We sell dispensing equipment to small bars and home brewers, and we buy in the regulators for it. We want our own: a hand-set CO2 pressure regulator with two gauges, a relief valve and a small outlet valve, to push beer and soda from kegs.

1. Volume is 20,000 a year. Making cost, complete and tested, is at most €18.
2. It fits cylinder valves with a W21.8 x 1/14 right-hand outlet (DIN 477 No. 6). An ordinary spanner tightens it, with nothing in the way.
3. It takes gas hose of 5 mm bore.
4. Cylinders hold 57 bar at 20 °C, and up to 120 bar when hot. Service is from -10 to +45 °C.
5. Delivery pressure is set by bare hand from zero to at least 3.5 bar, with no more than 0.6 N m.
6. The setting shifts by no more than 0.15 bar as the cylinder falls from 57 to 5 bar.
7. It passes at least 50 L/min of free gas at 3 bar delivery.
8. Kegs are rated at 7 bar. They must not see more, even if the regulator sticks open on a full cylinder at 20 °C.
9. The user can vent the delivery side by hand with at most 25 N.
10. A keg at 4 bar may stay connected while the regulator is turned right down.
11. The user can throttle and shut the gas at the hose without losing the setting, and has at least 15 mm of finger room beside that control.
12. Cylinder and delivery pressure are both read from the side where the pressure is set. The gauges get knocked against doors and floors.
13. It hangs on the cylinder valve, so it weighs at most 1.2 kg. Our cabinets leave 135 mm from its back to its front.

The maker is a gas-fittings firm with CNC lathes and mills, presses, assembly and leak testing. It has regular suppliers of forgings, castings, mouldings, rubber, springs, sintered parts, sheet metal, plating and instruments.

---

## What the gas asks for

Three cases size the regulator:

- **Hot cylinder.** The brief says 120 bar. I rate the inlet side at 138.
- **Full setting.** I aim at 4.0 bar, so that the required 3.5 has some margin.
- **Stuck open.** Whatever the main valve passes at 57 bar must leave through the relief valve below 7 bar.

## One stage, and how large

A spring pushes a diaphragm, which lifts a poppet off its seat. Delivery pressure pushes back. The drift limit sets the ratio of seat to diaphragm.

The seat bore is 1.5 mm (1.77 mm²). A fall of 52 bar takes 9.2 N off the poppet. The effective diaphragm diameter is about 37 mm, midway between the 46 mm chamber and the plate's 28.5 mm floor, which gives about 1070 mm². Drift is 9.2 N / 1070 mm² = 0.0086 MPa, or 0.09 bar.

| Option | Result | Verdict |
|---|---|---|
| One stage, 1.5 mm seat, 37 mm effective | 0.09 bar drift, 0.45 N m at the knob | chosen |
| Same, half the diaphragm area | 0.17 bar drift | over 0.15 |
| Same, twice the area | twice the spring force, about 0.9 N m | over 0.6 |
| Same, 2 mm seat | 0.153 bar drift; three times the gas to relieve | loses |
| Two stages back to back | a second bonnet only 30 mm tall makes it about 146 mm deep | over 135, and dearer |
| Piston instead of diaphragm | 16 N of seal friction uses up the whole 0.15 bar | too risky on 116 mm of sliding seal |

The load spring has 4 mm wire, 25 mm outside diameter and a rate of 62.6 N/mm. Compressed 7.15 mm it gives 448 N. Less 23 N on the poppet, over 1070 mm², that is 4.0 bar. An M8 screw with a 3.5 mm tip needs about 0.45 N m at a friction of 0.15, and that friction holds the setting.

## Five ports round one body

All ports lie in one plane, so both dials face forward beside the knob. Taper threads let each gauge seal at the angle where its dial faces front.

Five even gaps of 72° would bring the cylinder gauge's guard to about 3 mm from the inlet nut's plane, where the spanner swings. At 90° the guard ends 31 mm along the stem's direction and the nut starts at 55, which leaves 24 mm. The two gauges are 66° apart, with 10 mm between guards.

The outlet valve's knob also faces front. With its block screwed straight into the body, the knob would stand 2.5 mm from the bonnet's rim. A short adapter moves it out by 14.2 mm and leaves 16.7 mm for fingers. A longer neck on the block would do the same, but would turn more 19 mm hexagon bar to swarf.

## Keeping 138 bar in a light body

The body has about 53 cm³ of metal: 0.14 kg in aluminium, 0.45 kg in brass. Brass would take the regulator from 1.0 to 1.3 kg, so the body is aluminium. Its thinnest high-pressure wall is 2.4 mm, between a tapped port and the back face: 13.8 x 6.58 / 2.42 = 38 MPa, against a yield of about 276.

The seat sits in a brass retainer that tightens metal to metal on the chamber's floor, so torque doesn't move the sealing plane. An O-ring round its neck separates the two pressures.

## A keg that pushes back

With the knob backed off, a keg at 4 bar pushes the diaphragm outward with 0.4 x 1070 = 428 N. Eight ribs inside the bonnet stop its plate after 1 mm. The other way, the retainer's face stops it after 0.8 mm, so the full spring force never rests on the poppet's pin.

The ribs can't be turned, and a brass bar for this bonnet would weigh 2.2 kg. The cost aim therefore settles on a zinc die casting. It bottoms on the body, which fixes the rubber's squeeze at 20% whatever the torque.

## When the valve sticks open

The seat leaves 0.64 mm² round the 1.2 mm pin and passes about 8 g/s from 57 bar. The relief valve's O-ring seals about 5.6 mm across. It leaves its cone at 12.7 N / 24.6 mm² = 5.2 bar, 1.3 times full delivery. Passing 8 g/s takes about 0.7 mm of stem lift, which raises the spring to 14.1 N and the pressure to about 5.7 bar. An 8 mm inlet would need about 30 N to vent by hand; this one takes 13 to 18 N.

The ring is of 90 Shore A, because nothing backs it outside and gas would stretch a soft one to a wider seal that opens early.

## Throttling at the hose

Three turns lift the needle 1.5 mm off a 3 mm seat and open 4.1 mm². In series with the 2.8 and 2.5 mm drillings this acts like 2.8 mm², about 80 L/min at 3 bar. One turn would give about 40, and a 1.5 mm exit about 46. The barb is 6.2 mm over its ridges and stretches the hose by 24%.

## Pieces, materials and processes

| Pieces | Material | Process, and what it asks |
|---|---|---|
| Body | aluminium 6061-T6, anodised | turned, ports milled; drill room past each tap |
| Bonnet | zinc, chromed | die-cast, then machined; 2.2 mm walls, draft |
| Stem, barb, needle, bush, relief stem and cap | brass | round bar; thread reliefs |
| Nuts, retainer, gland, adapter, valve block, relief housing, poppet | brass | hexagon or square bar; stock sizes across flats |
| Centre button | ductile brass C260 | cold headed, riveted |
| Adjusting screw | C10C steel, zinc plated | headed, thread rolled, tip hardened |
| Diaphragm plate, spring button | DC01 steel, zinc plated | pressed; one thickness |
| Diaphragm; slip ring | fabric-ply CR rubber; PET | die-cut sheet |
| Seat; inlet washer | acetal; PA6 | turned rings |
| Springs | spring steel; stainless 304 | coiled |
| Filter; knob hub | sintered bronze; sintered steel | pressed powder; straight walls |
| Knobs; knob cap | ABS; PP | injection moulded; draft |
| Guards | CR rubber | compression moulded; ribs along the pull |

I buy the gauges (0 to 250 and 0 to 6 bar), O-rings, lock nut and pull ring. The gauge window shrinks about 0.04 mm a side in the cold, so I order a bezel whose lip covers 1 mm of its rim. The guard stands 1.5 mm in front of the bezel and meets a flat floor first.

## Order of assembly

1. Closing spring and poppet go into the body, then the retainer with its seat and O-ring.
2. Diaphragm, plate and button, riveted together; then slip ring, load spring and spring button.
3. Bonnet with bush and screw; knob, lock nut, cap.
4. Inlet stem with filter, washer and captive nut, driven by a key in its mouth.
5. Relief valve, set to 5.2 bar and locked before fitting.
6. Adapter, valve block, barb and nut; then gland with needle, and knob.
7. Gauges, leak test, guards.

Sealant goes on every taper thread.

## Check against the brief

| Need | Verdict |
|---|---|
| 20,000 a year | every process suits it, but the body needs several set-ups, whose time is still to be worked out against this number |
| €18 | not costed; die casting, bar stock and bought gauges serve it, but the second relief valve adds to it; all pieces, assembly and testing to be priced before release |
| Cylinder thread, spanner | met; 24 mm clear of the guard |
| 5 mm hose | met: the barb's 6.2 mm ridges stretch it by 24%; it doesn't hold 6 mm hose |
| 120 bar | 38 MPa in the body's thinnest wall at 138 bar; the whole inlet side to be tested |
| -10 to +45 °C | to be tested |
| Zero to 3.5 bar | Zero is met: the backed-off knob leaves the spring 1.6 mm of play. The top is 4.0 nominal. The weakest load spring of an ordinary tolerance would give only about 3.4, so I order it to 448 N within 5% at 32.5 mm, which may mean sorting. A 120 bar cylinder puts 11 N more on the poppet, and the weakest spring then gives (426 - 34) N / 1070 mm² = 0.366 MPa, or 3.66 bar; to be tested, as the area is an estimate |
| 0.6 N m | 0.45 calculated; to be tested |
| Drift 0.15 bar | 0.09 calculated; to be tested |
| 50 L/min | about 80 calculated at 57 bar, to be tested; **missed** once the cylinder is below about 10 bar, where the main seat passes less. A wider seat would loose more gas when it sticks, so I ask the buyer: may the flow drop for the last 3% or so of the fill? |
| Under 7 bar, stuck open | about 5.7 estimated at 20 °C, to be tested; **missed** on a hot cylinder, 8 to 11 estimated at 138 bar |
| Vent 25 N | met, 18 at full lift |
| Keg at 4 bar | stopped by the ribs; plate strength to be tested in the stronger steel that it needs |
| Throttle and shut; 15 mm finger room | room met, 16.7 mm; about 15.4 with both taper joints half a turn deeper. The needle comes after the diaphragm, so the setting stays; how tightly it shuts, brass on brass, is to be tested |
| Dials to the front | met: both face the knob's way, and their guards start 35 mm from its axis, where the knob reaches 18.5 |
| Knocks | to be tested |
| 1.2 kg | about 1.0 as drawn; not shown with the second relief valve and its longer adapter, which are still to be weighed and may add 0.2 at most |
| 135 mm | met, 122 over the inlet nut's corners with the knob backed off |

Weak spots:

- **Stuck open on a hot cylinder.** At 138 bar I estimate 8 to 11 bar on the delivery side, over the keg's 7 and possibly over this side's own rating of 9. With the seat lost as well it would be about 15. Before release the delivery side needs a second, larger relief valve, on a longer outlet adapter because the body has no room for a sixth port; the model that follows doesn't have it yet. Still to be worked out are the flow of such dense gas through the stuck valve, the seat and spring that pass it below 7 bar, and an adapter that carries the second valve clear of the bonnet's rim and the outlet knob. A test at 138 bar, with the poppet held open and the seat out, must then show under 7 bar at the keg.
- **Diaphragm plate.** At a proof pressure of 13.5 bar I estimate 194 MPa against 200, and soft DC01 may yield at only 140. The plate needs a stronger sheet steel before release. The delivery side must never be tested at inlet pressure.
- **Relief cap.** It sets the pressure and also stops the lift, so a weak spring costs lift. One that is a tenth weaker leaves about 1.9 mm, and the stuck valve at 20 °C needs 0.7.
- **Adapter wall.** It is 1.3 mm at the thread relief, so the block is tightened gently and the sealant does the sealing. The torque that this wall bears has yet to be calculated for the assembly sheet.

design.py (build123d, millimetres) builds the pieces and their assembly, and ends with product, the parts list, where each made piece names the folder of its shop programs. Its other words: bodies: what moves as one, the first standing still; joins: how the copies of a body hold; joints: a tree, each at 0 in the pose drawn; after: joints that move first; holds_by: the pair that keeps a setting, or hand, or load; stops: copies that meet at the end of a range; followers: pushed along until they touch; springs: their two ends; order: each copy with the way it comes from, and how far; show: about six seconds of the product at work; stands: false if it is held, hung or bolted down; mounted: what a wall, door or bench holds; slack: loose by nature, but captive; in_place: wound, tied or threaded where it sits; yearly: how many are made in a year; spec: the ratings, loads, sizes and flows of such a product. Part 1 of 2:

FILE: design.py
"""Single-stage CO2 regulator with two guarded gauges, a relief valve and an outlet needle valve."""
from math import cos, radians, tan

from build123d import *


# Sizes in pairs are (across, along). Threads: diameter, pitch
INLET_THREAD = (21.8, 1.814)  # W21.8 x 1/14, DIN 477 No. 6 cylinder outlet
PIPE_QUARTER = (13.16, 1.337)  # R1/4 of ISO 7-1, which seals in the thread and can be turned until a dial faces forward
PIPE_EIGHTH = (9.73, 0.907)  # R1/8
PIPE_TAPER, GAUGE_LENGTH = 1 / 16, {PIPE_QUARTER: 6, PIPE_EIGHTH: 4}  # a stud has its nominal diameter this far from its tip
BONNET_THREAD = (64, 1.5)  # under four turns within the rim, 6 MPa in shear
RETAINER_THREAD = (12, 1)
SCREW_THREAD = (8, 1.25)
CAP_THREAD = (10, 1)
GLAND_THREAD = BARB_THREAD = (10, 1)  # block and nut have room for five and a half turns, under 30 MPa in shear
NEEDLE_THREAD = (6, 0.5)
CORE = {INLET_THREAD: 19.5, PIPE_QUARTER: 11.5, PIPE_EIGHTH: 8.6, BONNET_THREAD: 62.5, RETAINER_THREAD: 11,
        CAP_THREAD: 9, GLAND_THREAD: 9, BARB_THREAD: 9, SCREW_THREAD: 6.8, NEEDLE_THREAD: 5.5}  # core holes
POINT = tan(radians(31))  # height of a drill's point over its radius
BREAK, PLUG_LEAD = 0.3, 0.6  # broken edges, chamfers of the screw plugs
TIGHT = 0.05  # knurled press fits

# O-rings: bore, cord
SEAT_RING, RELIEF_RING, GLAND_RING, NEEDLE_RING, BARB_RING = (10.5, 1.5), (3, 1.5), (8.5, 1), (5, 1), (4, 1)
RING_GAP = 0.8  # room for a 1 mm cord: 20% squeeze

# Body: z runs from its back face toward the knob
HEIGHT = 68
BODY_D, BODY_L, BODY_ROUND, FLARE_Z, FLANGE_Z = 58, 28, 1.5, 17.5, 19.5
BOSS_D, BOSS_TOP_D, BOSS_H = 23.5, 15, 4
PORT_Z = 9
INLET, CYLINDER_GAUGE, DELIVERY_GAUGE, OUTLET, RELIEF = 230.5, 140.5, 74.5, 8.5, 302.5  # angles of the ports
PORTS = {INLET: PIPE_QUARTER, CYLINDER_GAUGE: PIPE_QUARTER, DELIVERY_GAUGE: PIPE_QUARTER, OUTLET: PIPE_QUARTER, RELIEF: PIPE_EIGHTH}
PORT_GRIP = {PIPE_QUARTER: 8.5, PIPE_EIGHTH: 6.5}  # depth of a stud's tip when it is tight, give or take half a turn
PORT_TAP = {PIPE_QUARTER: 12.5, PIPE_EIGHTH: 9.5}  # depth of the Rc tap's tip, three pitches further; the ports' taper is left out
PORT_LEAD = 0.7  # countersink
HIGH_PORTS, HIGH_DRILL, HIGH_D, HIGH_Z = (INLET, CYLINDER_GAUGE), 15, 2.5, 5  # depth of the ports; drillings on to the valve pocket
LOW_PORTS, LOW_DRILL, LOW_D, LOW_AT = (DELIVERY_GAUGE, OUTLET, RELIEF), 18.5, 5, 13.5  # depth of the ports; drillings from the chamber
PORT_DRILL = {angle: HIGH_DRILL if angle in HIGH_PORTS else LOW_DRILL for angle in PORTS}
TIP_AT = {thread: BODY_D / 2 - grip for thread, grip in PORT_GRIP.items()}
CHAMBER_D, CHAMBER_Z, RECESS_D, LAND_Z = 46, 20, 56.4, 25.4
RETAINER_TAP_Z, POCKET_Z, NEST_D, NEST_Z = 6.5, 3, 6, 0.5  # the valve pocket, and the closing spring's nest in its floor
SEAT_RECESS, SEAT_LEAD = (13, 2.4), (13.7, 0.6)  # round the retainer's neck: its O-ring is squeezed 20% and fills 60%

# Main valve and diaphragm
SEAT_Z, SEAT_D, SEAT_T, SEAT_TIGHT = 18, 6, 2.5, 0.08
SEAT_BORE, PIN_D = 1.5, 1.2
RETAINER_AF, RETAINER_HEAD, RETAINER_STUD, RETAINER_BORE, RETAINER_SLOT, GUIDE_D = 16, 3.5, 10.5, 1.6, (2, 1.5), 6.5
STROKE, BACK_STROKE = 0.8, 1  # of poppet and diaphragm; of the diaphragm toward the bonnet
CONE_D, POPPET_AF, POPPET_D, POPPET_L, POPPET_SPIGOT = 3.5, 5, 6.4, 7.5, (3.9, 2.5)
DIAPHRAGM_D, DIAPHRAGM_HOLE, DIAPHRAGM_T, SLIP_T = 56, 5.6, 2, 1
CLAMPED_T = BODY_L - SLIP_T - LAND_Z  # of the diaphragm, at its rim and round the rivet: 20% squeeze
BUTTON_D, BUTTON_T, BUTTON_SHOULDER_D, RIVET_D, RIVET_HEAD = 10, 1.5, 6, 4, (6, 2)
PLATE_D, PLATE_HOLE, PLATE_T, PLATE_FLOOR_D, PLATE_SLOPE, PLATE_BEND = 34, 4.1, 2, 28.5, 40, 3
DISH_D, DISH_T, DIMPLE_D, DIMPLE_FLOOR_D, DIMPLE_H, DISH_BEND = 25, 2, 14.5, 6, 2.2, 2
BUTTON_Z = CHAMBER_Z + RETAINER_HEAD + STROKE
PLATE_Z = BUTTON_Z + BUTTON_T + CLAMPED_T
PLATE_RIM_Z = PLATE_Z + PLATE_T / 2 * (1 + 1 / cos(radians(PLATE_SLOPE))) + (PLATE_D - PLATE_FLOOR_D) / 2 * tan(radians(PLATE_SLOPE))

# Springs: wire, outside diameter, active coils, free length, fitted length
LOAD_SPRING = (4, 25, 4.5, 39.65, 39.5)  # 62.6 N/mm: 448 N, within 5%, at the knob's stop, less 23 N on the poppet, give 4 bar on 1070 mm2 of diaphragm
CLOSING_SPRING = (0.7, 5.5, 6, 14.1, SEAT_Z - POPPET_L - NEST_Z)  # 13 N
RELIEF_SPRING = (0.8, 7.2, 7, 18.5, 12.3)  # 12.1 N as drawn, 4.9 bar; the cap is set a third of a turn deeper, to 12.7 N: lifts at 5.2 bar, 1.3 times the highest delivery; a turn of the cap sets 0.8 bar
LOAD_SPRING_Z = PLATE_Z + PLATE_T
DISH_Z = LOAD_SPRING_Z + LOAD_SPRING[4]

# Bonnet and adjuster
RIM_D, RIM_L, RIM_ROUND = 68.6, 9.5, 0.8
WALL, DRAFT = 2.2, 1  # of the die casting
SHOULDER_D, SHOULDER_Z, NECK_D, NECK_Z, NOSE_AF = 60, 32, 31.2, 49, 18
VENT_D, BONNET_LEAD, BONNET_RELIEF = 2, 0.3, (64.4, 3)
STOP_RIBS, STOP_RIB_R, STOP_RIB_T, STOP_RIB_DRAFT = 8, 13.8, 2.8, 1.5  # in the bonnet, over the plate's rim
BUSH_D, BUSH_L, BUSH_FLANGE, BUSH_MOUTH = 12, 11.5, (16, 1.5), (8.5, 2)
TIP_D, TIP_H, COLLAR_D, COLLAR_T, SCREW_AF, SCREW_FLATS = 3.5, 3, 12, 2.5, 5.5, 17
TURNS, BACK_TURNS = 5.6, 1.4  # of the knob from where the spring begins to press: in to 4 bar, and out until the spring has 1.6 of play
KNOB_D, KNOB_TOP_D, KNOB_L = 35.6, 33.4, 36.5
KNOB_RIBS, KNOB_RIB = 12, (4, 0.7)  # count; width, height
KNOB_BORE, KNOB_BOSS_D, KNOB_WEB, KNOB_RECESS = 32, 22, 2, (29, 13)
HUB_D, HUB_L, HUB_AF, HUB_HEX, HUB_PROUD = 12.5, 7, 16, 3, 0.5  # steel insert of the knob
KNOB_FLOOR = HUB_L - HUB_PROUD
KNOB_WINDOW, KNOB_LEDGE = (11.9, 8), (12.5, 1.3)  # for the cap's legs, and ribs under its rim: inner radius, width
KNOB_CAP_D, KNOB_CAP_T, KNOB_CAP_NOTCH = 28.3, 1.8, (4, 1.2)
GATE_FLAT = 0.6  # on the cap's rim, deeper than the gate's vestige is high
LEGS, LEG_W, LEG_T, LEG_HOOK, LEG_NOSE = 3, 7, 1.6, (0.5, 0.3), 2.5
LEG_L = KNOB_RECESS[1] - KNOB_CAP_T + KNOB_WEB
SCREW_Z = DISH_Z + DISH_T - DIMPLE_H
TRAVEL, BACK_TRAVEL = TURNS * SCREW_THREAD[1], BACK_TURNS * SCREW_THREAD[1]
BUSH_Z = SCREW_Z + TIP_H + COLLAR_T + BACK_TRAVEL
CEILING_Z, BONNET_TOP = BUSH_Z + BUSH_FLANGE[1], BUSH_Z + BUSH_L
HUB_Z = BONNET_TOP + TRAVEL
SCREW_L = HUB_Z + SCREW_FLATS - SCREW_Z

# Inlet: names that end in _AT are distances from the body's axis
STEM_AT, STEM_D, STEM_L = 30.5, 13.5, 28.5
STEM_STUD, STEM_BORE, STEM_COLLAR, STEM_SPIGOT = STEM_AT - TIP_AT[PIPE_QUARTER], 4, (18.5, 5), (11.5, 1)
STEM_SOCKET, STEM_PILOT = (7, 5.5), (7.1, 6.5)  # hexagon for the key, and the hole that it is broached from
STEM_END = STEM_L + STEM_COLLAR[1] + STEM_SPIGOT[1]
NUT_AF, NUT_CORNERS, NUT_L = 27, 30.6, 22
NUT_FLANGE, NUT_HOLE, NUT_LEAD, NUT_RELIEF = 4, 13.9, 0.5, (22.2, 4)
NUT_SLIDE = STEM_AT + STEM_L - NUT_FLANGE - RIM_D / 2  # back along the stem, until it meets the bonnet
WASHER_D, WASHER_BORE, WASHER_T = 18, 11.4, 2  # the usual nylon washer of a W21.8 outlet; it stands 1 over the spigot
FILTER_D, FILTER_L, FILTER_TIGHT = 6, 5, 0.03
FILTER_Z = STEM_END - STEM_PILOT[1] - FILTER_L

# Gauges and guards
GAUGE_AT, GAUGE_C, GAUGE_AF = 32.5, 34, 14  # shoulder of the socket, dial's middle above it, spanner flats
GAUGE_STUD, GAUGE_BORE = GAUGE_AT - TIP_AT[PIPE_QUARTER], 2.5
GAUGE_D, GAUGE_DEPTH, GAUGE_BACK, BEZEL_L, DIAL_DEPTH, SWEEP = 51, 21, 8.5, 6, 5, 270
WINDOW_D, WINDOW_T, BEZEL_LIP = 48, 1.5, 0.5  # the bezel's lip covers 1 mm of the window's rim, which shrinks 0.05 a side at -20 C
GUARD_L, GUARD_BACK_D, GUARD_FRONT_D, GUARD_STEP_Z, GUARD_FLOOR = 27, 52.8, 55.8, 10, (2.5, 4.5)  # the floor from, to
GUARD_RING, GUARD_PIP = (33.6, 29), (5.5, 0.4)  # the ring outside, inside
GUARD_STRETCH, GUARD_LIP, GUARD_SLOT = 0.4, 0.8, 14.4
RIBS, RIB_T, SHORT_RIB_R = 36, 1.3, 19.6
RIB_KNEE, RIB_CROWN, RIB_END = (28.8, 0), (31.2, 13), (30.2, 22)  # radius, z

# Relief valve: z = 0 at the housing's shoulder
RELIEF_AT, RELIEF_D, RELIEF_AF, RELIEF_L, RELIEF_HEX = 31, 12.8, 13, 24, (10.5, 15.5)  # the hexagon from, to
RELIEF_STUD, RELIEF_INLET, RELIEF_FLOOR, RELIEF_TAP = RELIEF_AT - TIP_AT[PIPE_EIGHTH], 5, 2.5, 12
RELIEF_VENT_D, RELIEF_VENT_Z, RELIEF_VENT_TURNS = 4, 5.5, (75, 155)
LIFTER_Z, LIFTER_BEAD, LIFTER_NECK = 2.5, (3.8, 0.7), (3.05, 1.5)  # under its head; the O-ring seals on the cone round the inlet, 5.6 across
LIFTER_HEAD, LIFTER_WAIST, LIFTER_D, LIFT = (7.2, 1.2), 5, 3.9, 3  # the cap stops the lift, so each turn that it is set deeper takes a pitch of it
CAP_L, CAP_BORE, CAP_SLOT, EYE_D, EYE_Z, EYE_END = 8, 4, (1.5, 1.2), 2.2, 27, 2
RING_D, RING_WIRE, RING_TURN, RING_SWING = 15, 0.8, 100, 100

# Outlet
ADAPTER_AT, ADAPTER_AF, ADAPTER_L = 30.5, 16, 11.5
ADAPTER_STUD, ADAPTER_BORE = ADAPTER_AT - TIP_AT[PIPE_QUARTER], 5
ADAPTER_GRIP, ADAPTER_DRILL, ADAPTER_RELIEF = 7.3, 9.5, (13.4, 2.2)  # Rp1/4, which runs out in a relief; the block's tip stays 2.2 off the floor
BLOCK_AT, BLOCK_AF, BLOCK_L, BLOCK_NECK, TAIL_NECK = 50.5, 19, 28.5, (14.5, 5), (12, 2)
VALVE_Z = 12.5  # the needle's axis along the block
VALVE_TAP, VALVE_DRILL, VALVE_SEAT, FEED_D, FEED_SLOPE, FEED_Y, EXIT_D = 9.5, 11, 3, 2.8, 10, -6.3, 2.5
GLAND_AF, GLAND_STUD, GLAND_HEX, GLAND_D, GLAND_L, GLAND_TAP, GLAND_DRILL, GLAND_BORE = 12, 8, 4, 9, 11, 9.5, 10.5, 5.1
GLAND_RECESS, GLAND_LEAD = (10.2, 1.6), 0.3  # in the block, for the gland's O-ring
NEEDLE_TIP, NEEDLE_CONE, NEEDLE_ANGLE, NEEDLE_COLLAR, NEEDLE_TURNS = 1, 4, 20, (7.2, 1.5), 3
NEEDLE_D, NEEDLE_STUD, NEEDLE_TOP = 5, 8.5, 22
SQUARE_AF, SQUARE_D, SQUARE_L, SQUARE_LEAD, SQUARE_TIGHT = 3.6, 4.7, 9, 0.7, 0.11  # on the needle, for its knob
GROOVE_D, GROOVE_W, GROOVE_Z = NEEDLE_D + 2 * RING_GAP, 1.4, 6.5  # in the gland, for the needle's O-ring
HANDLE_D, HANDLE_TOP_D, HANDLE_L, HANDLE_Z, HANDLE_RIBS, HANDLE_RIB, HANDLE_BORE = 22.4, 21.6, 19.5, 4.5, 8, (3.5, 0.8), 18.4
HANDLE_HUB = 8.5
BARB_NUT_AT, BARB_NUT_AF, BARB_NUT_L = 83, 14, 10
BARB_NUT_FLANGE, BARB_NUT_HOLE, BARB_NUT_TAP = 1.5, 6.5, 7
BARB_D, BARB_ROOT, BARB_PITCH, BARB_RIDGES, BARB_L = 6.2, 5.3, 5.7, 3, 25.5  # for hose of 5 mm (3/16 inch) bore, which it stretches 24%
BARB_GROOVE = 0.8  # behind each ridge
BARB_BORE, BARB_COLLAR = 3.5, (8.8, 2.3)
TAIL_RECESS = (BARB_RING[0] + 2 * BARB_RING[1], RING_GAP)
BARB_AT = BARB_NUT_AT + BARB_NUT_L - BARB_NUT_FLANGE
TAIL_AT = BARB_AT - BARB_COLLAR[1]
NEEDLE_SEAT_Z = -VALVE_DRILL - (CORE[GLAND_THREAD] - VALVE_SEAT) / 2 * POINT  # z = 0 at the block's front flat
NEEDLE_TIP_Z = NEEDLE_SEAT_Z - (VALVE_SEAT - NEEDLE_TIP) / 2 / tan(radians(NEEDLE_ANGLE))
NEEDLE_COLLAR_Z = -GLAND_STUD - NEEDLE_TURNS * NEEDLE_THREAD[1]
BLOCK_START, BLOCK_END = ADAPTER_AT + ADAPTER_L - ADAPTER_GRIP - BLOCK_AT, TAIL_AT - BLOCK_AT

UP = (Align.CENTER, Align.CENTER, Align.MIN)
DOWN = (Align.CENTER, Align.CENTER, Align.MAX)
CUT = Mode.SUBTRACT


def turned(*outline):
    """A solid about Z from (diameter, z) corners, closed along the axis."""
    corners = [(0, outline[0][1]), *outline, (0, outline[-1][1])]
    with BuildPart() as solid:
        with BuildSketch(Plane.XZ):
            with BuildLine():
                Polyline([(d / 2, z) for d, z in dict.fromkeys(corners)], close=True)
            make_face()
        revolve(axis=Axis.Z)
    return solid.part


def hexagon(flats, low, high, corners=None):
    """A length of hexagon bar with both ends chamfered at 30 degrees."""
    corners = corners or flats * 1.2
    drop = (corners - flats + BREAK) / 2 * tan(radians(30))
    with BuildPart() as bar:
        with BuildSketch(Plane.XY.offset(low)):
            RegularPolygon(flats / 2, 6, major_radius=False)
        extrude(amount=high - low)
        add(turned((flats - BREAK, low), (corners, low + drop), (corners, high - drop), (flats - BREAK, high)), mode=Mode.INTERSECT)
    return bar.part


def circle(part, d, z):
    """The part's round edge of this diameter at this height."""
    return min(part.edges().filter_by(GeomType.CIRCLE), key=lambda e: abs(e.radius - d / 2) + abs(e.arc_center.Z - z))


def thread_d(thread, along):
    """A male thread's diameter this far from its tip."""
    return thread[0] + (PIPE_TAPER * (along - GAUGE_LENGTH[thread]) if thread in GAUGE_LENGTH else 0)


def stud(thread, tip, shoulder, neck=None):
    """Outline of a male thread from its chamfered tip to the relief at its shoulder."""
    pitch, length = thread[1], abs(shoulder - tip)
    ramp, end = 0.7 * pitch, length - (neck or 1.1 * max(pitch, 1))
    first, last = thread_d(thread, ramp), thread_d(thread, end - ramp)
    corners = [(first - 2 * ramp, 0), (first, ramp), (last, end - ramp), (last - 2 * ramp, end), (last - 2 * ramp, length)]
    return [(d, tip + along if shoulder > tip else tip - along) for d, along in corners]


def drilled(d, depth):
    """A drilled hole from z = 0 downward."""
    return turned((d, 1), (d, -depth), (0, -depth - d / 2 * POINT))


def tapped(thread, depth, drill):
    return drilled(CORE[thread], drill) + turned((thread[0], 1), (thread[0], -depth))


def countersink(d, lead):
    return turned((d + 2 * lead + 2, 1), (d, -lead))


def spokes(count, inner, outer, t, z, height, turn=0, draft=DRAFT):
    """Radial webs between two radii, t thick at z, which thin with their draft over this height."""
    with BuildPart() as webs:
        with BuildSketch(Plane.XY.offset(z)):
            with PolarLocations((inner + outer) / 2, count, turn):
                Rectangle(outer - inner, t)
        extrude(amount=height, taper=draft)
    return webs.part


def ring(d, bore, t):
    with BuildPart() as part:
        with BuildSketch():
            Circle(d / 2)
            Circle(bore / 2, mode=CUT)
        extrude(amount=t)
    return part.part


def spring(wire, d, coils, free, fitted):
    return ring(d, d - 2 * wire, fitted)


def make_load_spring():
    return spring(*LOAD_SPRING)


def make_closing_spring():
    return spring(*CLOSING_SPRING)


def make_relief_spring():
    return spring(*RELIEF_SPRING)


def pressed(middle, t, bend):
    """A round pressing of thickness t along its middle line of (diameter, z)."""
    with BuildPart() as sheet:
        with BuildSketch(Plane.XZ):
            with BuildLine() as line:
                FilletPolyline([(d / 2, z) for d, z in middle], radius=bend + t / 2)
            trace(line_width=t)
        revolve(axis=Axis.Z)
    return sheet.part


def port_mouth(angle):
    """A port's mouth on the body, with z pointing out of it."""
    return Rot(0, 0, -angle) * Location((BODY_D / 2, 0, PORT_Z), (0, 90, 0))


def low_ways():
    """The drillings from the chamber to its three ports, as (place, diameter, depth)."""
    return [(Rot(0, 0, -angle) * Pos(LOW_AT, 0, CHAMBER_Z), LOW_D, CHAMBER_Z - PORT_Z) for angle in LOW_PORTS]


HIGH_DEPTH = (BODY_D - CORE[RETAINER_THREAD]) / 2 + 1  # from a port's mouth into the valve pocket

def make_body():
    """Cylinder gas fills the pocket under the retainer; the chamber under the diaphragm feeds the other three ports."""
    flange, lead = BONNET_THREAD[0], 0.7 * BONNET_THREAD[1]
    with BuildPart() as body:
        add(turned((BOSS_TOP_D, -BOSS_H), (BOSS_D, 0), (BODY_D, 0), (BODY_D, FLARE_Z), (flange - 2 * BREAK, FLANGE_Z),
                   (flange, FLANGE_Z + BREAK), (flange, BODY_L - lead), (flange - 2 * lead, BODY_L)))
        for d, z, r in ((BODY_D, 0, BODY_ROUND), (BODY_D, FLARE_Z, 0.8), (BOSS_TOP_D, -BOSS_H, 0.8)):
            fillet(circle(body, d, z), r)
        # Diaphragm recess, low-pressure chamber, O-ring recess, retainer thread and valve pocket
        d, core, (recess_d, recess_l), (lead_d, lead_l) = RETAINER_THREAD[0], CORE[RETAINER_THREAD], SEAT_RECESS, SEAT_LEAD
        add(turned((RECESS_D, BODY_L), (RECESS_D, LAND_Z), (CHAMBER_D + 2, LAND_Z), (CHAMBER_D, LAND_Z - 1), (CHAMBER_D, CHAMBER_Z),
                   (lead_d, CHAMBER_Z), (recess_d, CHAMBER_Z - lead_l), (recess_d, CHAMBER_Z - recess_l), (d, CHAMBER_Z - recess_l),
                   (d, RETAINER_TAP_Z), (core, RETAINER_TAP_Z), (core, POCKET_Z), (NEST_D, POCKET_Z), (NEST_D, NEST_Z)), mode=CUT)
        for angle, thread in PORTS.items():
            add(port_mouth(angle) * turned((thread[0], 1), (thread[0], -PORT_TAP[thread]), (CORE[thread], -PORT_TAP[thread]), (CORE[thread], -PORT_DRILL[angle])), mode=CUT)
            add(port_mouth(angle) * countersink(thread[0], PORT_LEAD), mode=CUT)
        for angle in HIGH_PORTS:
            add(Pos(0, 0, HIGH_Z - PORT_Z) * port_mouth(angle) * drilled(HIGH_D, HIGH_DEPTH), mode=CUT)
        for place, d, depth in low_ways():
            add(place * drilled(d, depth), mode=CUT)
    return body.part


def make_seat():
    """Pressed into the retainer; cylinder gas and the closing spring press it onto the floor of its recess."""
    return ring(SEAT_D + SEAT_TIGHT, SEAT_BORE, SEAT_T)

def retainer_bore():
    """From the tip: the poppet's guide, a lead-in, and the seat's recess."""
    seat = SEAT_Z - CHAMBER_Z
    return [(GUIDE_D + 2 * PLUG_LEAD, -RETAINER_STUD), (GUIDE_D, PLUG_LEAD - RETAINER_STUD), (GUIDE_D, seat - 0.5), (SEAT_D, seat), (SEAT_D, seat + SEAT_T)]


def make_seat_retainer():
    """z = 0 under its head, which is tightened on the chamber's floor; the slot lets gas out while the centre button lies on it."""
    with BuildPart() as retainer:
        add(turned(*stud(RETAINER_THREAD, -RETAINER_STUD, 0, SEAT_RECESS[1])))
        add(hexagon(RETAINER_AF, 0, RETAINER_HEAD))
        add(turned(*retainer_bore()), mode=CUT)
        Cylinder(RETAINER_BORE / 2, RETAINER_HEAD, align=UP, mode=CUT)
        with Locations((0, 0, RETAINER_HEAD)):
            Box(RETAINER_SLOT[0], 2 * RETAINER_AF, RETAINER_SLOT[1], align=DOWN, mode=CUT)
    return retainer.part


def make_poppet():
    """z = 0 where its 90 degree cone meets the seat; its four corners run in the retainer, and gas passes the flats."""
    (spigot_d, spigot_l), top, cone = POPPET_SPIGOT, BUTTON_Z - SEAT_Z, (SEAT_BORE - CONE_D) / 2
    with BuildPart() as poppet:
        add(turned((spigot_d, -POPPET_L - spigot_l), (spigot_d, -POPPET_L), (POPPET_D, -POPPET_L), (POPPET_D, cone - BREAK), (POPPET_D - 2 * BREAK, cone),
                   (CONE_D, cone), (PIN_D, (SEAT_BORE - PIN_D) / 2), (PIN_D, top)))
        Box(POPPET_AF, POPPET_AF, 4 * top, mode=Mode.INTERSECT)
    return poppet.part


def make_diaphragm():
    return ring(DIAPHRAGM_D, DIAPHRAGM_HOLE, DIAPHRAGM_T)


def make_slip_ring():
    return ring(DIAPHRAGM_D, CHAMBER_D, SLIP_T)


def plate_sheet(d):
    z, rise = PLATE_T / 2, (d - PLATE_FLOOR_D) / 2 * tan(radians(PLATE_SLOPE))
    return pressed([(0, z), (PLATE_FLOOR_D, z), (d, z + rise)], PLATE_T, PLATE_BEND)


def make_diaphragm_plate():
    with BuildPart() as plate:
        add(plate_sheet(PLATE_D + 4))
        Cylinder(PLATE_D / 2, PLATE_D, mode=Mode.INTERSECT)
        Cylinder(PLATE_HOLE / 2, PLATE_D, mode=CUT)
    return plate.part


def make_centre_button(tail=None):
    """A rivet whose shoulder carries the plate and sets the rubber's squeeze; with a tail's length, as it is before setting."""
    grip, (head_d, head_h) = LOAD_SPRING_Z - BUTTON_Z, RIVET_HEAD
    with BuildPart() as button:
        Cylinder(BUTTON_D / 2, BUTTON_T, align=UP)
        fillet(button.edges().filter_by(GeomType.CIRCLE), 0.4)
        Cylinder(BUTTON_SHOULDER_D / 2, BUTTON_T + CLAMPED_T, align=UP)
        Cylinder(RIVET_D / 2, grip + (tail or 0), align=UP)
        if not tail:
            with Locations((0, 0, grip)):
                Cylinder(head_d / 2, head_h, align=UP)
            fillet(button.edges().group_by(Axis.Z)[-1], head_h / 2)
    return button.part


def make_spring_button(d=DISH_D):
    z = DISH_T / 2
    return pressed([(0, z - DIMPLE_H), (DIMPLE_FLOOR_D, z - DIMPLE_H), (DIMPLE_D, z), (d, z)], DISH_T, DISH_BEND)


def taper(height):
    """What a diameter loses to draft over this height."""
    return 2 * height * tan(radians(DRAFT))


def bonnet_room(stock=0):
    """The inside of the bonnet as cast, with this much stock on the faces that are machined."""
    mouth, neck, hole = CORE[BONNET_THREAD] - 2 * stock, NECK_D - 2 * WALL, BUSH_D - 2 * stock
    ceiling = neck - taper(CEILING_Z - NECK_Z)
    with BuildPart() as room:
        add(turned((mouth, FLANGE_Z), (mouth - 2 * stock, BODY_L - stock), (CHAMBER_D, BODY_L - stock), (CHAMBER_D - 2 * taper(SHOULDER_Z - BODY_L), SHOULDER_Z - 1),
                   (neck, NECK_Z - 1), (ceiling, CEILING_Z), (hole, CEILING_Z), (hole - 2 * stock, BONNET_TOP)))
        fillet([circle(room, ceiling, CEILING_Z), circle(room, mouth - 2 * stock, BODY_L - stock)], 0.6)
        # Ribs stop the plate when the delivery side holds more pressure than the knob asks for
        add(spokes(STOP_RIBS, STOP_RIB_R, CHAMBER_D / 2, STOP_RIB_T, NECK_Z, PLATE_RIM_Z + BACK_STROKE - NECK_Z, 180 / STOP_RIBS, STOP_RIB_DRAFT), mode=CUT)
    return room.part


def bonnet_shell():
    rim, roof = FLANGE_Z + RIM_L, CEILING_Z + 3
    with BuildPart() as shell:
        add(turned((RIM_D, FLANGE_Z), (RIM_D - taper(RIM_L), rim + 0.5), (SHOULDER_D, SHOULDER_Z), (CHAMBER_D + 2 * WALL, SHOULDER_Z + 0.5),
                   (NECK_D, NECK_Z), (NECK_D - taper(roof - NECK_Z), roof)))
        fillet([e for e in shell.edges().filter_by(GeomType.CIRCLE) if e.arc_center.Z > FLANGE_Z], 2)
        with BuildSketch(Plane.XY.offset(roof)):  # spanner hexagon
            RegularPolygon(NOSE_AF / 2, 6, major_radius=False)
        extrude(amount=BONNET_TOP - roof, taper=DRAFT)
    return shell.part


VENT = Location(((CHAMBER_D + NECK_D) / 4 + 1, 0, (SHOULDER_Z + NECK_Z) / 2), (0, 59, 0))  # square to the cone


def make_bonnet():
    d, (relief_d, relief_l) = BONNET_THREAD[0], BONNET_RELIEF
    with BuildPart() as bonnet:
        add(bonnet_shell())
        fillet(circle(bonnet, RIM_D, FLANGE_Z), RIM_ROUND)
        add(bonnet_room(), mode=CUT)
        add(turned((d + 2 * BONNET_LEAD, FLANGE_Z), (d, FLANGE_Z + BONNET_LEAD), (d, BODY_L - relief_l), (relief_d, BODY_L - relief_l), (relief_d, BODY_L)), mode=CUT)
        add(VENT * drilled(VENT_D, 2 * WALL), mode=CUT)
    return bonnet.part


def make_bonnet_bush():
    """Knurled, so that it can't turn with the screw."""
    (flange_d, flange_t), (mouth_d, mouth_l), d = BUSH_FLANGE, BUSH_MOUTH, BUSH_D + TIGHT
    with BuildPart() as bush:
        add(turned((flange_d, 0), (flange_d, flange_t), (d, flange_t), (d, BUSH_L - 1), (d - 0.6, BUSH_L)))
        Cylinder(SCREW_THREAD[0] / 2, BUSH_L, align=UP, mode=CUT)
        Cylinder(mouth_d / 2, mouth_l, align=UP, mode=CUT)
    return bush.part


def screw_outline(shank):
    """The adjusting screw from its tip, with its thread at this diameter."""
    collar, blank = TIP_H + COLLAR_T, SCREW_THREAD[0] - 0.65 * SCREW_THREAD[1]
    thread = collar + SCREW_THREAD[1]
    return [(TIP_D, 0), (blank, TIP_H), (COLLAR_D - 2 * BREAK, TIP_H), (COLLAR_D, TIP_H + BREAK), (COLLAR_D, collar - BREAK), (COLLAR_D - 2 * BREAK, collar),
            (blank, collar), (blank, thread), (shank, thread), (shank, SCREW_L)]


def make_adjusting_screw():
    with BuildPart() as screw:
        add(turned(*screw_outline(SCREW_THREAD[0])))
        with Locations((0, 0, SCREW_L)), GridLocations(0, SCREW_AF + COLLAR_D, 1, 2):  # flats that the knob drives
            Box(COLLAR_D, COLLAR_D, SCREW_FLATS, align=DOWN, mode=CUT)
    return screw.part


def ribbed(d, top_d, length, count, rib):
    """A tapered grip with flat ribs along it."""
    with BuildPart() as grip:
        Cone(d / 2, top_d / 2, length, align=UP)
        for z, size, width in ((0, d, rib[0]), (length, top_d, rib[0] - taper(length))):
            with BuildSketch(Plane.XY.offset(z)):
                with Locations((size / 2 + rib[1] - 1, 0)):
                    RectangleRounded(2, width, 0.5)
        one = loft(mode=Mode.PRIVATE)
        with PolarLocations(0, count):
            add(one)
    return grip.part


def hub_hexagon(low, high):
    with BuildPart() as bar:
        with BuildSketch(Plane.XY.offset(low)) as outline:
            RegularPolygon(HUB_AF / 2, 6, major_radius=False)
            fillet(outline.vertices(), 0.8)
        extrude(amount=high - low)
    return bar.part


def hub_hole(low, high):
    with BuildPart() as hole:
        with BuildSketch(Plane.XY.offset(low)) as outline:
            Circle(SCREW_THREAD[0] / 2 + 0.1)
            Rectangle(HUB_D, SCREW_AF + 0.15, mode=Mode.INTERSECT)
            fillet([v for v in outline.vertices() if abs(v.Y) > 1], 0.5)
        extrude(amount=high - low)
    return hole.part


def make_knob_hub():
    """Takes the hand's torque to the screw's flats, carries the nut, and stops on the bush at full pressure."""
    with BuildPart() as hub:
        Cylinder(HUB_D / 2, HUB_L, align=UP)
        add(hub_hexagon((HUB_L - HUB_HEX) / 2, (HUB_L + HUB_HEX) / 2))
        add(hub_hole(0, HUB_L), mode=CUT)
    return hub.part


def make_knob():
    """Moulded round its hub, whose foot is z = 0. The cap's legs hook through windows in its web."""
    (recess_d, recess_l), (window_r, window_w), (ledge_r, ledge_t) = KNOB_RECESS, KNOB_WINDOW, KNOB_LEDGE
    top, web = KNOB_FLOOR + recess_l, KNOB_FLOOR - KNOB_WEB
    under, over, root = KNOB_BORE - 1.5 * taper(KNOB_L - top + web), recess_d - taper(recess_l), KNOB_BOSS_D + taper(web)
    with BuildPart() as knob:
        add(Pos(0, 0, top - KNOB_L) * ribbed(KNOB_D, KNOB_TOP_D, KNOB_L, KNOB_RIBS, KNOB_RIB))
        add(turned((KNOB_BORE, top - KNOB_L), (under, web)), mode=CUT)
        add(turned((KNOB_BOSS_D, HUB_PROUD), (root, web)))
        add(turned((over, KNOB_FLOOR), (recess_d, top)), mode=CUT)
        fillet([circle(knob, under, web), circle(knob, root, web), circle(knob, over, KNOB_FLOOR)], 0.6)
        add(turned((recess_d - taper(top - web), web), (recess_d, top)) & spokes(LEGS, window_r, recess_d, window_w, top, web - top, draft=0), mode=CUT)
        add(spokes(LEGS, ledge_r, recess_d / 2 + 1, ledge_t, KNOB_FLOOR, recess_l - KNOB_CAP_T, 180 / LEGS))
        add([make_knob_hub(), hub_hole(0, HUB_L)], mode=CUT)
    return knob.part


def cap_legs(length):
    return spokes(LEGS, KNOB_CAP_D / 3, KNOB_CAP_D, LEG_W, 0, -length)


def make_knob_cap():
    """z = 0 under its disc. The hooks slope both ways, so a thumb presses it in and a blade in the notch lifts it out."""
    d, room, (hook_w, hook_l) = KNOB_CAP_D + taper(LEG_L) / 2, KNOB_CAP_D - 2 * LEG_T, LEG_HOOK
    crest, tip = LEG_L + hook_l, LEG_L + LEG_NOSE
    with BuildPart() as cap:
        add(turned((KNOB_CAP_D, 0), (d, -LEG_L), (d + 2 * hook_w, -crest), (d + 2 * hook_w, -crest - BREAK), (KNOB_CAP_D, -tip)))
        add(turned((room, 0), (room + taper(tip), -tip)), mode=CUT)
        add(cap_legs(tip), mode=Mode.INTERSECT)
        Cylinder(KNOB_CAP_D / 2, KNOB_CAP_T, align=UP)
        fillet(cap.edges().group_by(Axis.Z)[-1], 0.6)
        with Locations((0, -KNOB_CAP_D / 2, 0)):
            Box(KNOB_CAP_NOTCH[0], 2 * KNOB_CAP_NOTCH[1], KNOB_CAP_T, align=UP, mode=CUT)
        with Locations((-KNOB_CAP_D / 2, 0, 0)):
            Box(2 * GATE_FLAT, KNOB_CAP_D, KNOB_CAP_T, align=UP, mode=CUT)
    return cap.part


def make_inlet_stem():
    """Screwed home with a hexagon key in its mouth; the spigot centres the washer and stays clear of the cylinder's valve."""
    (collar_d, collar_l), spigot_d, (socket_af, socket_l), (pilot_d, pilot_l) = STEM_COLLAR, STEM_SPIGOT[0], STEM_SOCKET, STEM_PILOT
    face = STEM_L + collar_l
    with BuildPart() as stem:
        add(turned(*stud(PIPE_QUARTER, -STEM_STUD, 0), (STEM_D - 1, 0), (STEM_D, 0.5), (STEM_D, STEM_L), (collar_d, STEM_L),
                   (collar_d, face - BREAK), (collar_d - 2 * BREAK, face), (spigot_d, face), (spigot_d, STEM_END - BREAK), (spigot_d - 2 * BREAK, STEM_END)))
        add(turned((STEM_BORE, -STEM_STUD), (STEM_BORE, FILTER_Z), (FILTER_D, FILTER_Z), (FILTER_D, STEM_END - pilot_l), (pilot_d, STEM_END - pilot_l), (pilot_d, STEM_END)), mode=CUT)
        with BuildSketch(Plane.XY.offset(STEM_END)):
            RegularPolygon(socket_af / 2, 6, major_radius=False)
        extrude(amount=-socket_l, mode=CUT)
    return stem.part


def make_inlet_nut():
    d, (relief_d, relief_l) = INLET_THREAD[0], NUT_RELIEF
    with BuildPart() as nut:
        add(hexagon(NUT_AF, 0, NUT_L, NUT_CORNERS))
        add(turned((NUT_HOLE, 0), (NUT_HOLE, NUT_FLANGE), (relief_d, NUT_FLANGE), (relief_d, NUT_FLANGE + relief_l), (d, NUT_FLANGE + relief_l),
                   (d, NUT_L - NUT_LEAD), (d + 2 * NUT_LEAD, NUT_L)), mode=CUT)
    return nut.part


def make_inlet_washer():
    return ring(WASHER_D, WASHER_BORE, WASHER_T)


def make_filter():
    with BuildPart() as plug:
        Cylinder((FILTER_D + FILTER_TIGHT) / 2, FILTER_L, align=UP)
    return plug.part


DIAL = Plane((0, 0, GAUGE_C), (-1, 0, 0), (0, 1, 0))  # through the socket's axis, looking out of the dial
GAUGE_FRONT = GAUGE_DEPTH - GAUGE_BACK


def make_gauge_socket():
    with BuildPart() as socket:
        with BuildSketch():
            RectangleRounded(GAUGE_AF, GAUGE_AF, 0.6)
        extrude(amount=GAUGE_C)
        add(turned((GAUGE_AF, 0), (2 * GAUGE_AF, 3), (2 * GAUGE_AF, GAUGE_C)), mode=Mode.INTERSECT)
        with Locations(DIAL):
            Cylinder(GAUGE_D / 2 - 1, 2 * GAUGE_AF, mode=CUT)
        add(turned(*stud(PIPE_QUARTER, -GAUGE_STUD, 0)))
        add(turned((GAUGE_BORE, -GAUGE_STUD), (GAUGE_BORE, 2)), mode=CUT)
    return socket.part


def make_gauge_case():
    """Case and bezel; the window's rim lies between the case's shoulder and the bezel's lip."""
    with BuildPart(DIAL) as case:
        with Locations((0, 0, -GAUGE_BACK)):
            Cylinder(GAUGE_D / 2 - 1, GAUGE_DEPTH, align=UP)
        fillet(case.edges().group_by(Axis.Y)[0], 2)
        with Locations((0, 0, GAUGE_FRONT)):
            Cylinder(GAUGE_D / 2, BEZEL_L, align=DOWN)
            Cylinder(GAUGE_D / 2 - 2.5, DIAL_DEPTH, align=DOWN, mode=CUT)
        with Locations((0, 0, GAUGE_FRONT - BEZEL_LIP)):
            Cylinder(WINDOW_D / 2, WINDOW_T, align=DOWN, mode=CUT)
    return case.part


def make_gauge_dial():
    with BuildPart() as dial:
        with BuildSketch(DIAL.offset(GAUGE_FRONT - DIAL_DEPTH)):
            Circle(GAUGE_D / 2 - 2.6)
            for radius, count, tick in ((20, 51, (1.5, 0.25)), (19.25, 11, (3, 0.6))):
                with PolarLocations(radius, count, 90 - SWEEP / 2, SWEEP, endpoint=True):
                    Rectangle(*tick, mode=CUT)
        extrude(amount=0.5)
    return dial.part


def make_gauge_pointer():
    with BuildPart() as pointer:
        with BuildSketch(DIAL.offset(GAUGE_FRONT - DIAL_DEPTH + 0.7)):
            Circle(2.5)
            Polygon((-1.2, -6.5), (1.2, -6.5), (0.2, 18), (-0.2, 18), align=None, rotation=SWEEP / 2)
        extrude(amount=0.5)
    return pointer.part


def make_gauge_window():
    with BuildPart(DIAL.offset(GAUGE_FRONT - BEZEL_LIP)) as window:
        Cylinder(WINDOW_D / 2, WINDOW_T, align=DOWN)
    return window.part


def guard_rib(inner):
    """One rib, from this radius over the back and along the side."""
    wall = GUARD_BACK_D / 2 - 0.5
    with BuildPart() as rib:
        with BuildSketch(Plane.XZ) as side:
            with BuildLine():
                Polyline(RIB_END, (wall, RIB_END[1] + 2), (wall, GUARD_FLOOR[1] - 1), (inner, GUARD_FLOOR[1] - 1), (inner, 0), RIB_KNEE)
                ThreePointArc(RIB_KNEE, RIB_CROWN, RIB_END)
            make_face()
            fillet([v for v in side.vertices() if v.X > wall + 1], 1.2)
        extrude(amount=RIB_T / 2, both=True)
        fillet([e for e in rib.edges() if abs(e.center().Y) > RIB_T / 3 and (e.center().X > wall + 0.1 or e.center().Z < 0.1)], 0.45)
    return rib.part

def guard_room():
    """Room for the gauge's case, up to the lip over its bezel."""
    floor, bezel, lip = GUARD_FLOOR[1], GAUGE_D - GUARD_STRETCH, GAUGE_D - 2 * GUARD_LIP
    front = floor + GAUGE_DEPTH
    return turned((bezel - 4, floor), (bezel - 2, floor + 1), (bezel - 2, GUARD_STEP_Z + 1), (bezel, GUARD_STEP_Z + 2), (bezel, front), (lip, front),
                  (lip, front + 0.5), (bezel, GUARD_L))


def guard_slot():
    """For the gauge's socket, along -y."""
    with BuildPart() as slot:
        with Locations((0, -GAUGE_D / 2, GUARD_FLOOR[1] + GAUGE_BACK - GUARD_SLOT / 2)):
            Box(GUARD_SLOT, GAUGE_D / 2, GUARD_L, align=UP)
    return slot.part


def make_gauge_guard():
    """z = 0 at its back. It is widest at the crown of its ribs, where the mould parts."""
    back, crown = GUARD_FLOOR[0], RIB_CROWN[1]
    with BuildPart() as guard:
        add(turned((GUARD_BACK_D, back), (GUARD_BACK_D, GUARD_STEP_Z), (GUARD_FRONT_D - 1, GUARD_STEP_Z + 0.5), (GUARD_FRONT_D, crown),
                   (GUARD_FRONT_D - taper(GUARD_L - crown) / 2, GUARD_L)))
        fillet(guard.edges().group_by(Axis.Z)[0] + guard.edges().group_by(Axis.Z)[-1], 1.2)
        add(ring(*GUARD_RING, back))
        fillet(guard.edges().group_by(Axis.Z)[0], 0.5)
        add(turned((GUARD_PIP[0] - 1, back - GUARD_PIP[1]), (GUARD_PIP[0], back)))
        with PolarLocations(0, RIBS // 2):
            add(guard_rib(GUARD_RING[0] / 2 - 1))
        with PolarLocations(0, RIBS // 2, 360 / RIBS):
            add(guard_rib(SHORT_RIB_R))
        add(guard_room(), mode=CUT)
        add(guard_slot(), mode=CUT)
    return guard.part


RELIEF_VENTS = [Rot(0, 0, turn) * Location((RELIEF_D / 2, 0, RELIEF_VENT_Z), (0, 90, 0)) for turn in RELIEF_VENT_TURNS]


def make_relief_housing():
    with BuildPart() as housing:
        add(turned(*stud(PIPE_EIGHTH, -RELIEF_STUD, 0), (RELIEF_D - 1, 0), (RELIEF_D, 0.5), (RELIEF_D, RELIEF_L - 0.5), (RELIEF_D - 1, RELIEF_L)))
        add(hexagon(RELIEF_AF, *RELIEF_HEX))
        add(Pos(0, 0, RELIEF_L) * tapped(CAP_THREAD, RELIEF_TAP, RELIEF_L - RELIEF_FLOOR), mode=CUT)
        add(turned((RELIEF_INLET, -RELIEF_STUD), (RELIEF_INLET, RELIEF_FLOOR)), mode=CUT)
        for vent in RELIEF_VENTS:
            add(vent * drilled(RELIEF_VENT_D, RELIEF_D / 4), mode=CUT)
    return housing.part

def make_relief_stem():
    """z = 0 under its head; the bead keeps the O-ring on the neck."""
    (head_d, head_l), (neck_d, neck_l), (bead_d, bead_l) = LIFTER_HEAD, LIFTER_NECK, LIFTER_BEAD
    stop, eye, tip = RELIEF_L - CAP_L - LIFT - LIFTER_Z, EYE_Z - LIFTER_Z, -neck_l - bead_l
    with BuildPart() as stem:
        add(turned((bead_d - 2 * BREAK, tip), (bead_d, tip + BREAK), (bead_d, -neck_l), (neck_d, -neck_l), (neck_d, 0), (head_d, 0), (head_d, head_l),
                   (LIFTER_WAIST, head_l), (LIFTER_WAIST, stop), (LIFTER_D, stop), (LIFTER_D, eye + EYE_END - BREAK), (LIFTER_D - 2 * BREAK, eye + EYE_END)))
        with Locations(Location((0, 0, eye), (0, 90, 0))):
            Cylinder(EYE_D / 2, 2 * LIFTER_D, mode=CUT)
    return stem.part


def make_relief_cap():
    """A headless hollow screw with a slot for its key."""
    with BuildPart() as cap:
        Cylinder(CAP_THREAD[0] / 2, CAP_L, align=UP)
        chamfer(cap.edges().filter_by(GeomType.CIRCLE), PLUG_LEAD)
        Cylinder(CAP_BORE / 2, CAP_L, align=UP, mode=CUT)
        with Locations((0, 0, CAP_L)):
            Box(CAP_SLOT[0], 2 * CAP_THREAD[0], CAP_SLOT[1], align=DOWN, mode=CUT)
    return cap.part


def make_pull_ring():
    """Two close turns of wire."""
    with BuildPart() as pull:
        with BuildSketch(Plane.XZ):
            with Locations(((RING_D - RING_WIRE) / 2, 0)), GridLocations(0, RING_WIRE - 0.1, 1, 2):
                Circle(RING_WIRE / 2)
        revolve(axis=Axis.Z)
    return pull.part


def make_outlet_adapter():
    with BuildPart() as adapter:
        add(turned(*stud(PIPE_QUARTER, -ADAPTER_STUD, 0)))
        add(hexagon(ADAPTER_AF, 0, ADAPTER_L))
        d, floor, (relief_d, relief_l) = PIPE_QUARTER[0], ADAPTER_L - ADAPTER_DRILL, ADAPTER_RELIEF
        add(turned((ADAPTER_BORE, -ADAPTER_STUD), (ADAPTER_BORE, floor), (relief_d, floor), (relief_d, floor + relief_l), (d, floor + relief_l), (d, ADAPTER_L)), mode=CUT)
    return adapter.part


EXIT_END = VALVE_Z + 2
FEED_L = (VALVE_Z - BLOCK_START) / cos(radians(FEED_SLOPE))
VALVE = Location((0, BLOCK_AF / 2, VALVE_Z), (-90, 0, 0))  # the needle's axis, at the front flat
FEED = Location((0, FEED_Y, VALVE_Z), (180 + FEED_SLOPE, 0, 0)) * Pos(0, 0, FEED_L)  # slanted drilling to under the seat


def make_valve_block():
    (neck_d, neck_l), tail = BLOCK_NECK, BLOCK_L + TAIL_NECK[1]
    with BuildPart() as block:
        add(turned(*stud(PIPE_QUARTER, BLOCK_START, -neck_l), (neck_d - 1, -neck_l), (neck_d, 0.5 - neck_l), (neck_d, -1), (neck_d + 2, 0)))
        add(hexagon(BLOCK_AF, 0, BLOCK_L))
        add(turned(*stud(BARB_THREAD, BLOCK_END, tail), (TAIL_NECK[0], tail), (TAIL_NECK[0], BLOCK_L)))
        # Needle chamber, seat, gas passages and room for two O-rings
        add(VALVE * tapped(GLAND_THREAD, VALVE_TAP, VALVE_DRILL), mode=CUT)
        add(VALVE * drilled(*GLAND_RECESS), mode=CUT)
        add(VALVE * countersink(GLAND_RECESS[0], GLAND_LEAD), mode=CUT)
        add(VALVE * drilled(VALVE_SEAT, BLOCK_AF / 2 - FEED_Y), mode=CUT)
        add(FEED * drilled(FEED_D, FEED_L + 1), mode=CUT)
        add(Pos(0, 0, BLOCK_END) * drilled(EXIT_D, BLOCK_END - EXIT_END), mode=CUT)
        with Locations((0, 0, BLOCK_END)):
            Cylinder(TAIL_RECESS[0] / 2, TAIL_RECESS[1], align=DOWN, mode=CUT)
    return block.part


def make_gland():
    """z = 0 at the block's front flat, as for the needle and its knob."""
    with BuildPart() as gland:
        add(turned(*stud(GLAND_THREAD, -GLAND_STUD, 0), (GLAND_D, 0), (GLAND_D, GLAND_L - BREAK), (GLAND_D - 2 * BREAK, GLAND_L)))
        add(hexagon(GLAND_AF, 0, GLAND_HEX))
        add(Location((0, 0, -GLAND_STUD), (180, 0, 0)) * tapped(NEEDLE_THREAD, GLAND_TAP, GLAND_DRILL), mode=CUT)
        Cylinder(GLAND_BORE / 2, GLAND_L, align=UP, mode=CUT)
        with Locations((0, 0, GROOVE_Z)):
            Cylinder(GROOVE_D / 2, GROOVE_W, align=UP, mode=CUT)
    return gland.part


def make_needle():
    """The square that its knob drives is thinner than the stem, and passes the gland's bore and O-ring."""
    (collar_d, collar_t), collar, square = NEEDLE_COLLAR, NEEDLE_COLLAR_Z, NEEDLE_TOP - SQUARE_L
    cone = NEEDLE_TIP_Z + (NEEDLE_CONE - NEEDLE_TIP) / 2 / tan(radians(NEEDLE_ANGLE))
    with BuildPart() as needle:
        add(turned((NEEDLE_TIP, NEEDLE_TIP_Z), (NEEDLE_CONE, cone), (NEEDLE_CONE, collar - collar_t), (collar_d, collar - collar_t), (collar_d, collar),
                   *stud(NEEDLE_THREAD, collar + NEEDLE_STUD, collar)[:0:-1], (NEEDLE_D, collar + NEEDLE_STUD), (NEEDLE_D, square - 1),
                   (SQUARE_D, square), (SQUARE_D, NEEDLE_TOP - SQUARE_LEAD), (SQUARE_D - 2 * SQUARE_LEAD, NEEDLE_TOP)))
        with BuildSketch(Plane.XY.offset(square)):
            Circle(NEEDLE_D)
            Rectangle(SQUARE_AF, SQUARE_AF, mode=CUT)
        extrude(amount=SQUARE_L, mode=CUT)
    return needle.part


def make_valve_knob():
    """Its square hole takes the needle freely at the mouth, and wedges on it further in."""
    floor, hub = SQUARE_AF - SQUARE_TIGHT, NEEDLE_TOP - SQUARE_L
    with BuildPart() as knob:
        add(Pos(0, 0, HANDLE_Z) * ribbed(HANDLE_D, HANDLE_TOP_D, HANDLE_L, HANDLE_RIBS, HANDLE_RIB))
        add(turned((HANDLE_BORE, HANDLE_Z), (HANDLE_BORE - 1.5 * taper(HANDLE_L), NEEDLE_TOP)), mode=CUT)
        add(turned((HANDLE_HUB, hub), (HANDLE_HUB + taper(SQUARE_L), NEEDLE_TOP)))  # hub
        fillet(knob.faces().filter_by(Plane.XY).sort_by(Axis.Z)[-2].edges(), 0.5)
        for z, hole in ((hub, floor + taper(SQUARE_L) / 2), (NEEDLE_TOP, floor)):
            with BuildSketch(Plane.XY.offset(z)):
                RectangleRounded(hole, hole, 0.2)
        loft(mode=CUT)
    return knob.part


BARB_BACKS = [BARB_L - k * BARB_PITCH + 0.5 for k in range(BARB_RIDGES, 0, -1)]


def make_barb(ramp=0):
    """z = 0 at the collar's outer face. The ridges have square backs; with a ramp, they are as before grooving."""
    (collar_d, collar_t), ridges = BARB_COLLAR, []
    for z in BARB_BACKS:
        ridges += [(BARB_ROOT, z - BARB_GROOVE), (BARB_ROOT, z - ramp), (BARB_D, z), (BARB_D, z + 0.7)]
    with BuildPart() as barb:
        add(turned((collar_d, -collar_t), (collar_d, 0), (BARB_D, 0), (BARB_D, BARB_L - (BARB_RIDGES + 0.6) * BARB_PITCH), *ridges,
                   (BARB_ROOT, BARB_L - 0.4), (BARB_ROOT - 0.8, BARB_L)))
        Cylinder(BARB_BORE / 2, 3 * BARB_L, mode=CUT)
    return barb.part


def make_barb_nut():
    d, core, floor = BARB_THREAD[0], CORE[BARB_THREAD], BARB_NUT_L - BARB_NUT_FLANGE
    with BuildPart() as nut:
        add(hexagon(BARB_NUT_AF, 0, BARB_NUT_L))
        add(turned((d, 0), (d, BARB_NUT_TAP), (core, BARB_NUT_TAP), (core, floor), (BARB_NUT_HOLE, floor), (BARB_NUT_HOLE, BARB_NUT_L)), mode=CUT)
    return nut.part


def make_lock_nut():
    """ISO 7040 M8, with a nylon insert."""
    with BuildPart() as nut:
        add(hexagon(13, 0, 6.8))
        add(turned((12.2, 6.8), (12.2, 8.3), (10.4, 9.2)))
        Cylinder(SCREW_THREAD[0] / 2, 9.2, align=UP, mode=CUT)
    return nut.part


def make_o_ring(bore, cord):
    with BuildPart() as seal:
        Torus((bore + cord) / 2, cord / 2)
    return seal.part


def axial(z=0):
    """A place on the body's axis."""
    return Location((0, z, HEIGHT), (-90, 0, 0))


def radial(angle, at=0):
    """A place on a port's axis."""
    return Location((0, PORT_Z, HEIGHT), (0, 90 - angle, 0)) * Pos(0, 0, at)


def point(place, z=0):
    return list((place * Pos(0, 0, z)).position)


def way(place, local=(0, 0, 1)):
    return list((place * Pos(local)).position - place.position)


gauges = {"Cylinder": radial(CYLINDER_GAUGE, GAUGE_AT), "Delivery": radial(DELIVERY_GAUGE, GAUGE_AT)}
high, low = gauges.values()
on_gauge = DIAL.location * Pos(0, 0, -GAUGE_BACK - GUARD_FLOOR[1])
collar = radial(INLET, STEM_AT + STEM_L)
relief = radial(RELIEF, RELIEF_AT)
eye = relief * Location((0, 0, EYE_Z), (0, 0, RING_TURN))
valve = radial(OUTLET, BLOCK_AT) * VALVE

if __name__ == "__main__":
    socket, case, dial, pointer, window = make_gauge_socket(), make_gauge_case(), make_gauge_dial(), make_gauge_pointer(), make_gauge_window()
    guard = make_gauge_guard()
    assembly = Compound(children=[
        axial() * make_body(),  # Body-1
        axial(NEST_Z) * make_closing_spring(),  # Closing spring-1
        axial(SEAT_Z) * make_poppet(),  # Poppet-1
        axial(CHAMBER_Z - SEAT_RECESS[1] / 2) * make_o_ring(*SEAT_RING),  # Seat O-ring-1
        axial(SEAT_Z) * make_seat(),  # Seat-1
        axial(CHAMBER_Z) * make_seat_retainer(),  # Seat retainer-1
        axial(BUTTON_Z) * make_centre_button(),  # Centre button-1
        axial(LAND_Z) * make_diaphragm(),  # Diaphragm-1
        axial(PLATE_Z) * make_diaphragm_plate(),  # Diaphragm plate-1
        axial(BODY_L - SLIP_T) * make_slip_ring(),  # Slip ring-1
        axial(LOAD_SPRING_Z) * make_load_spring(),  # Load spring-1
        axial(DISH_Z) * make_spring_button(),  # Spring button-1
        axial() * make_bonnet(),  # Bonnet-1
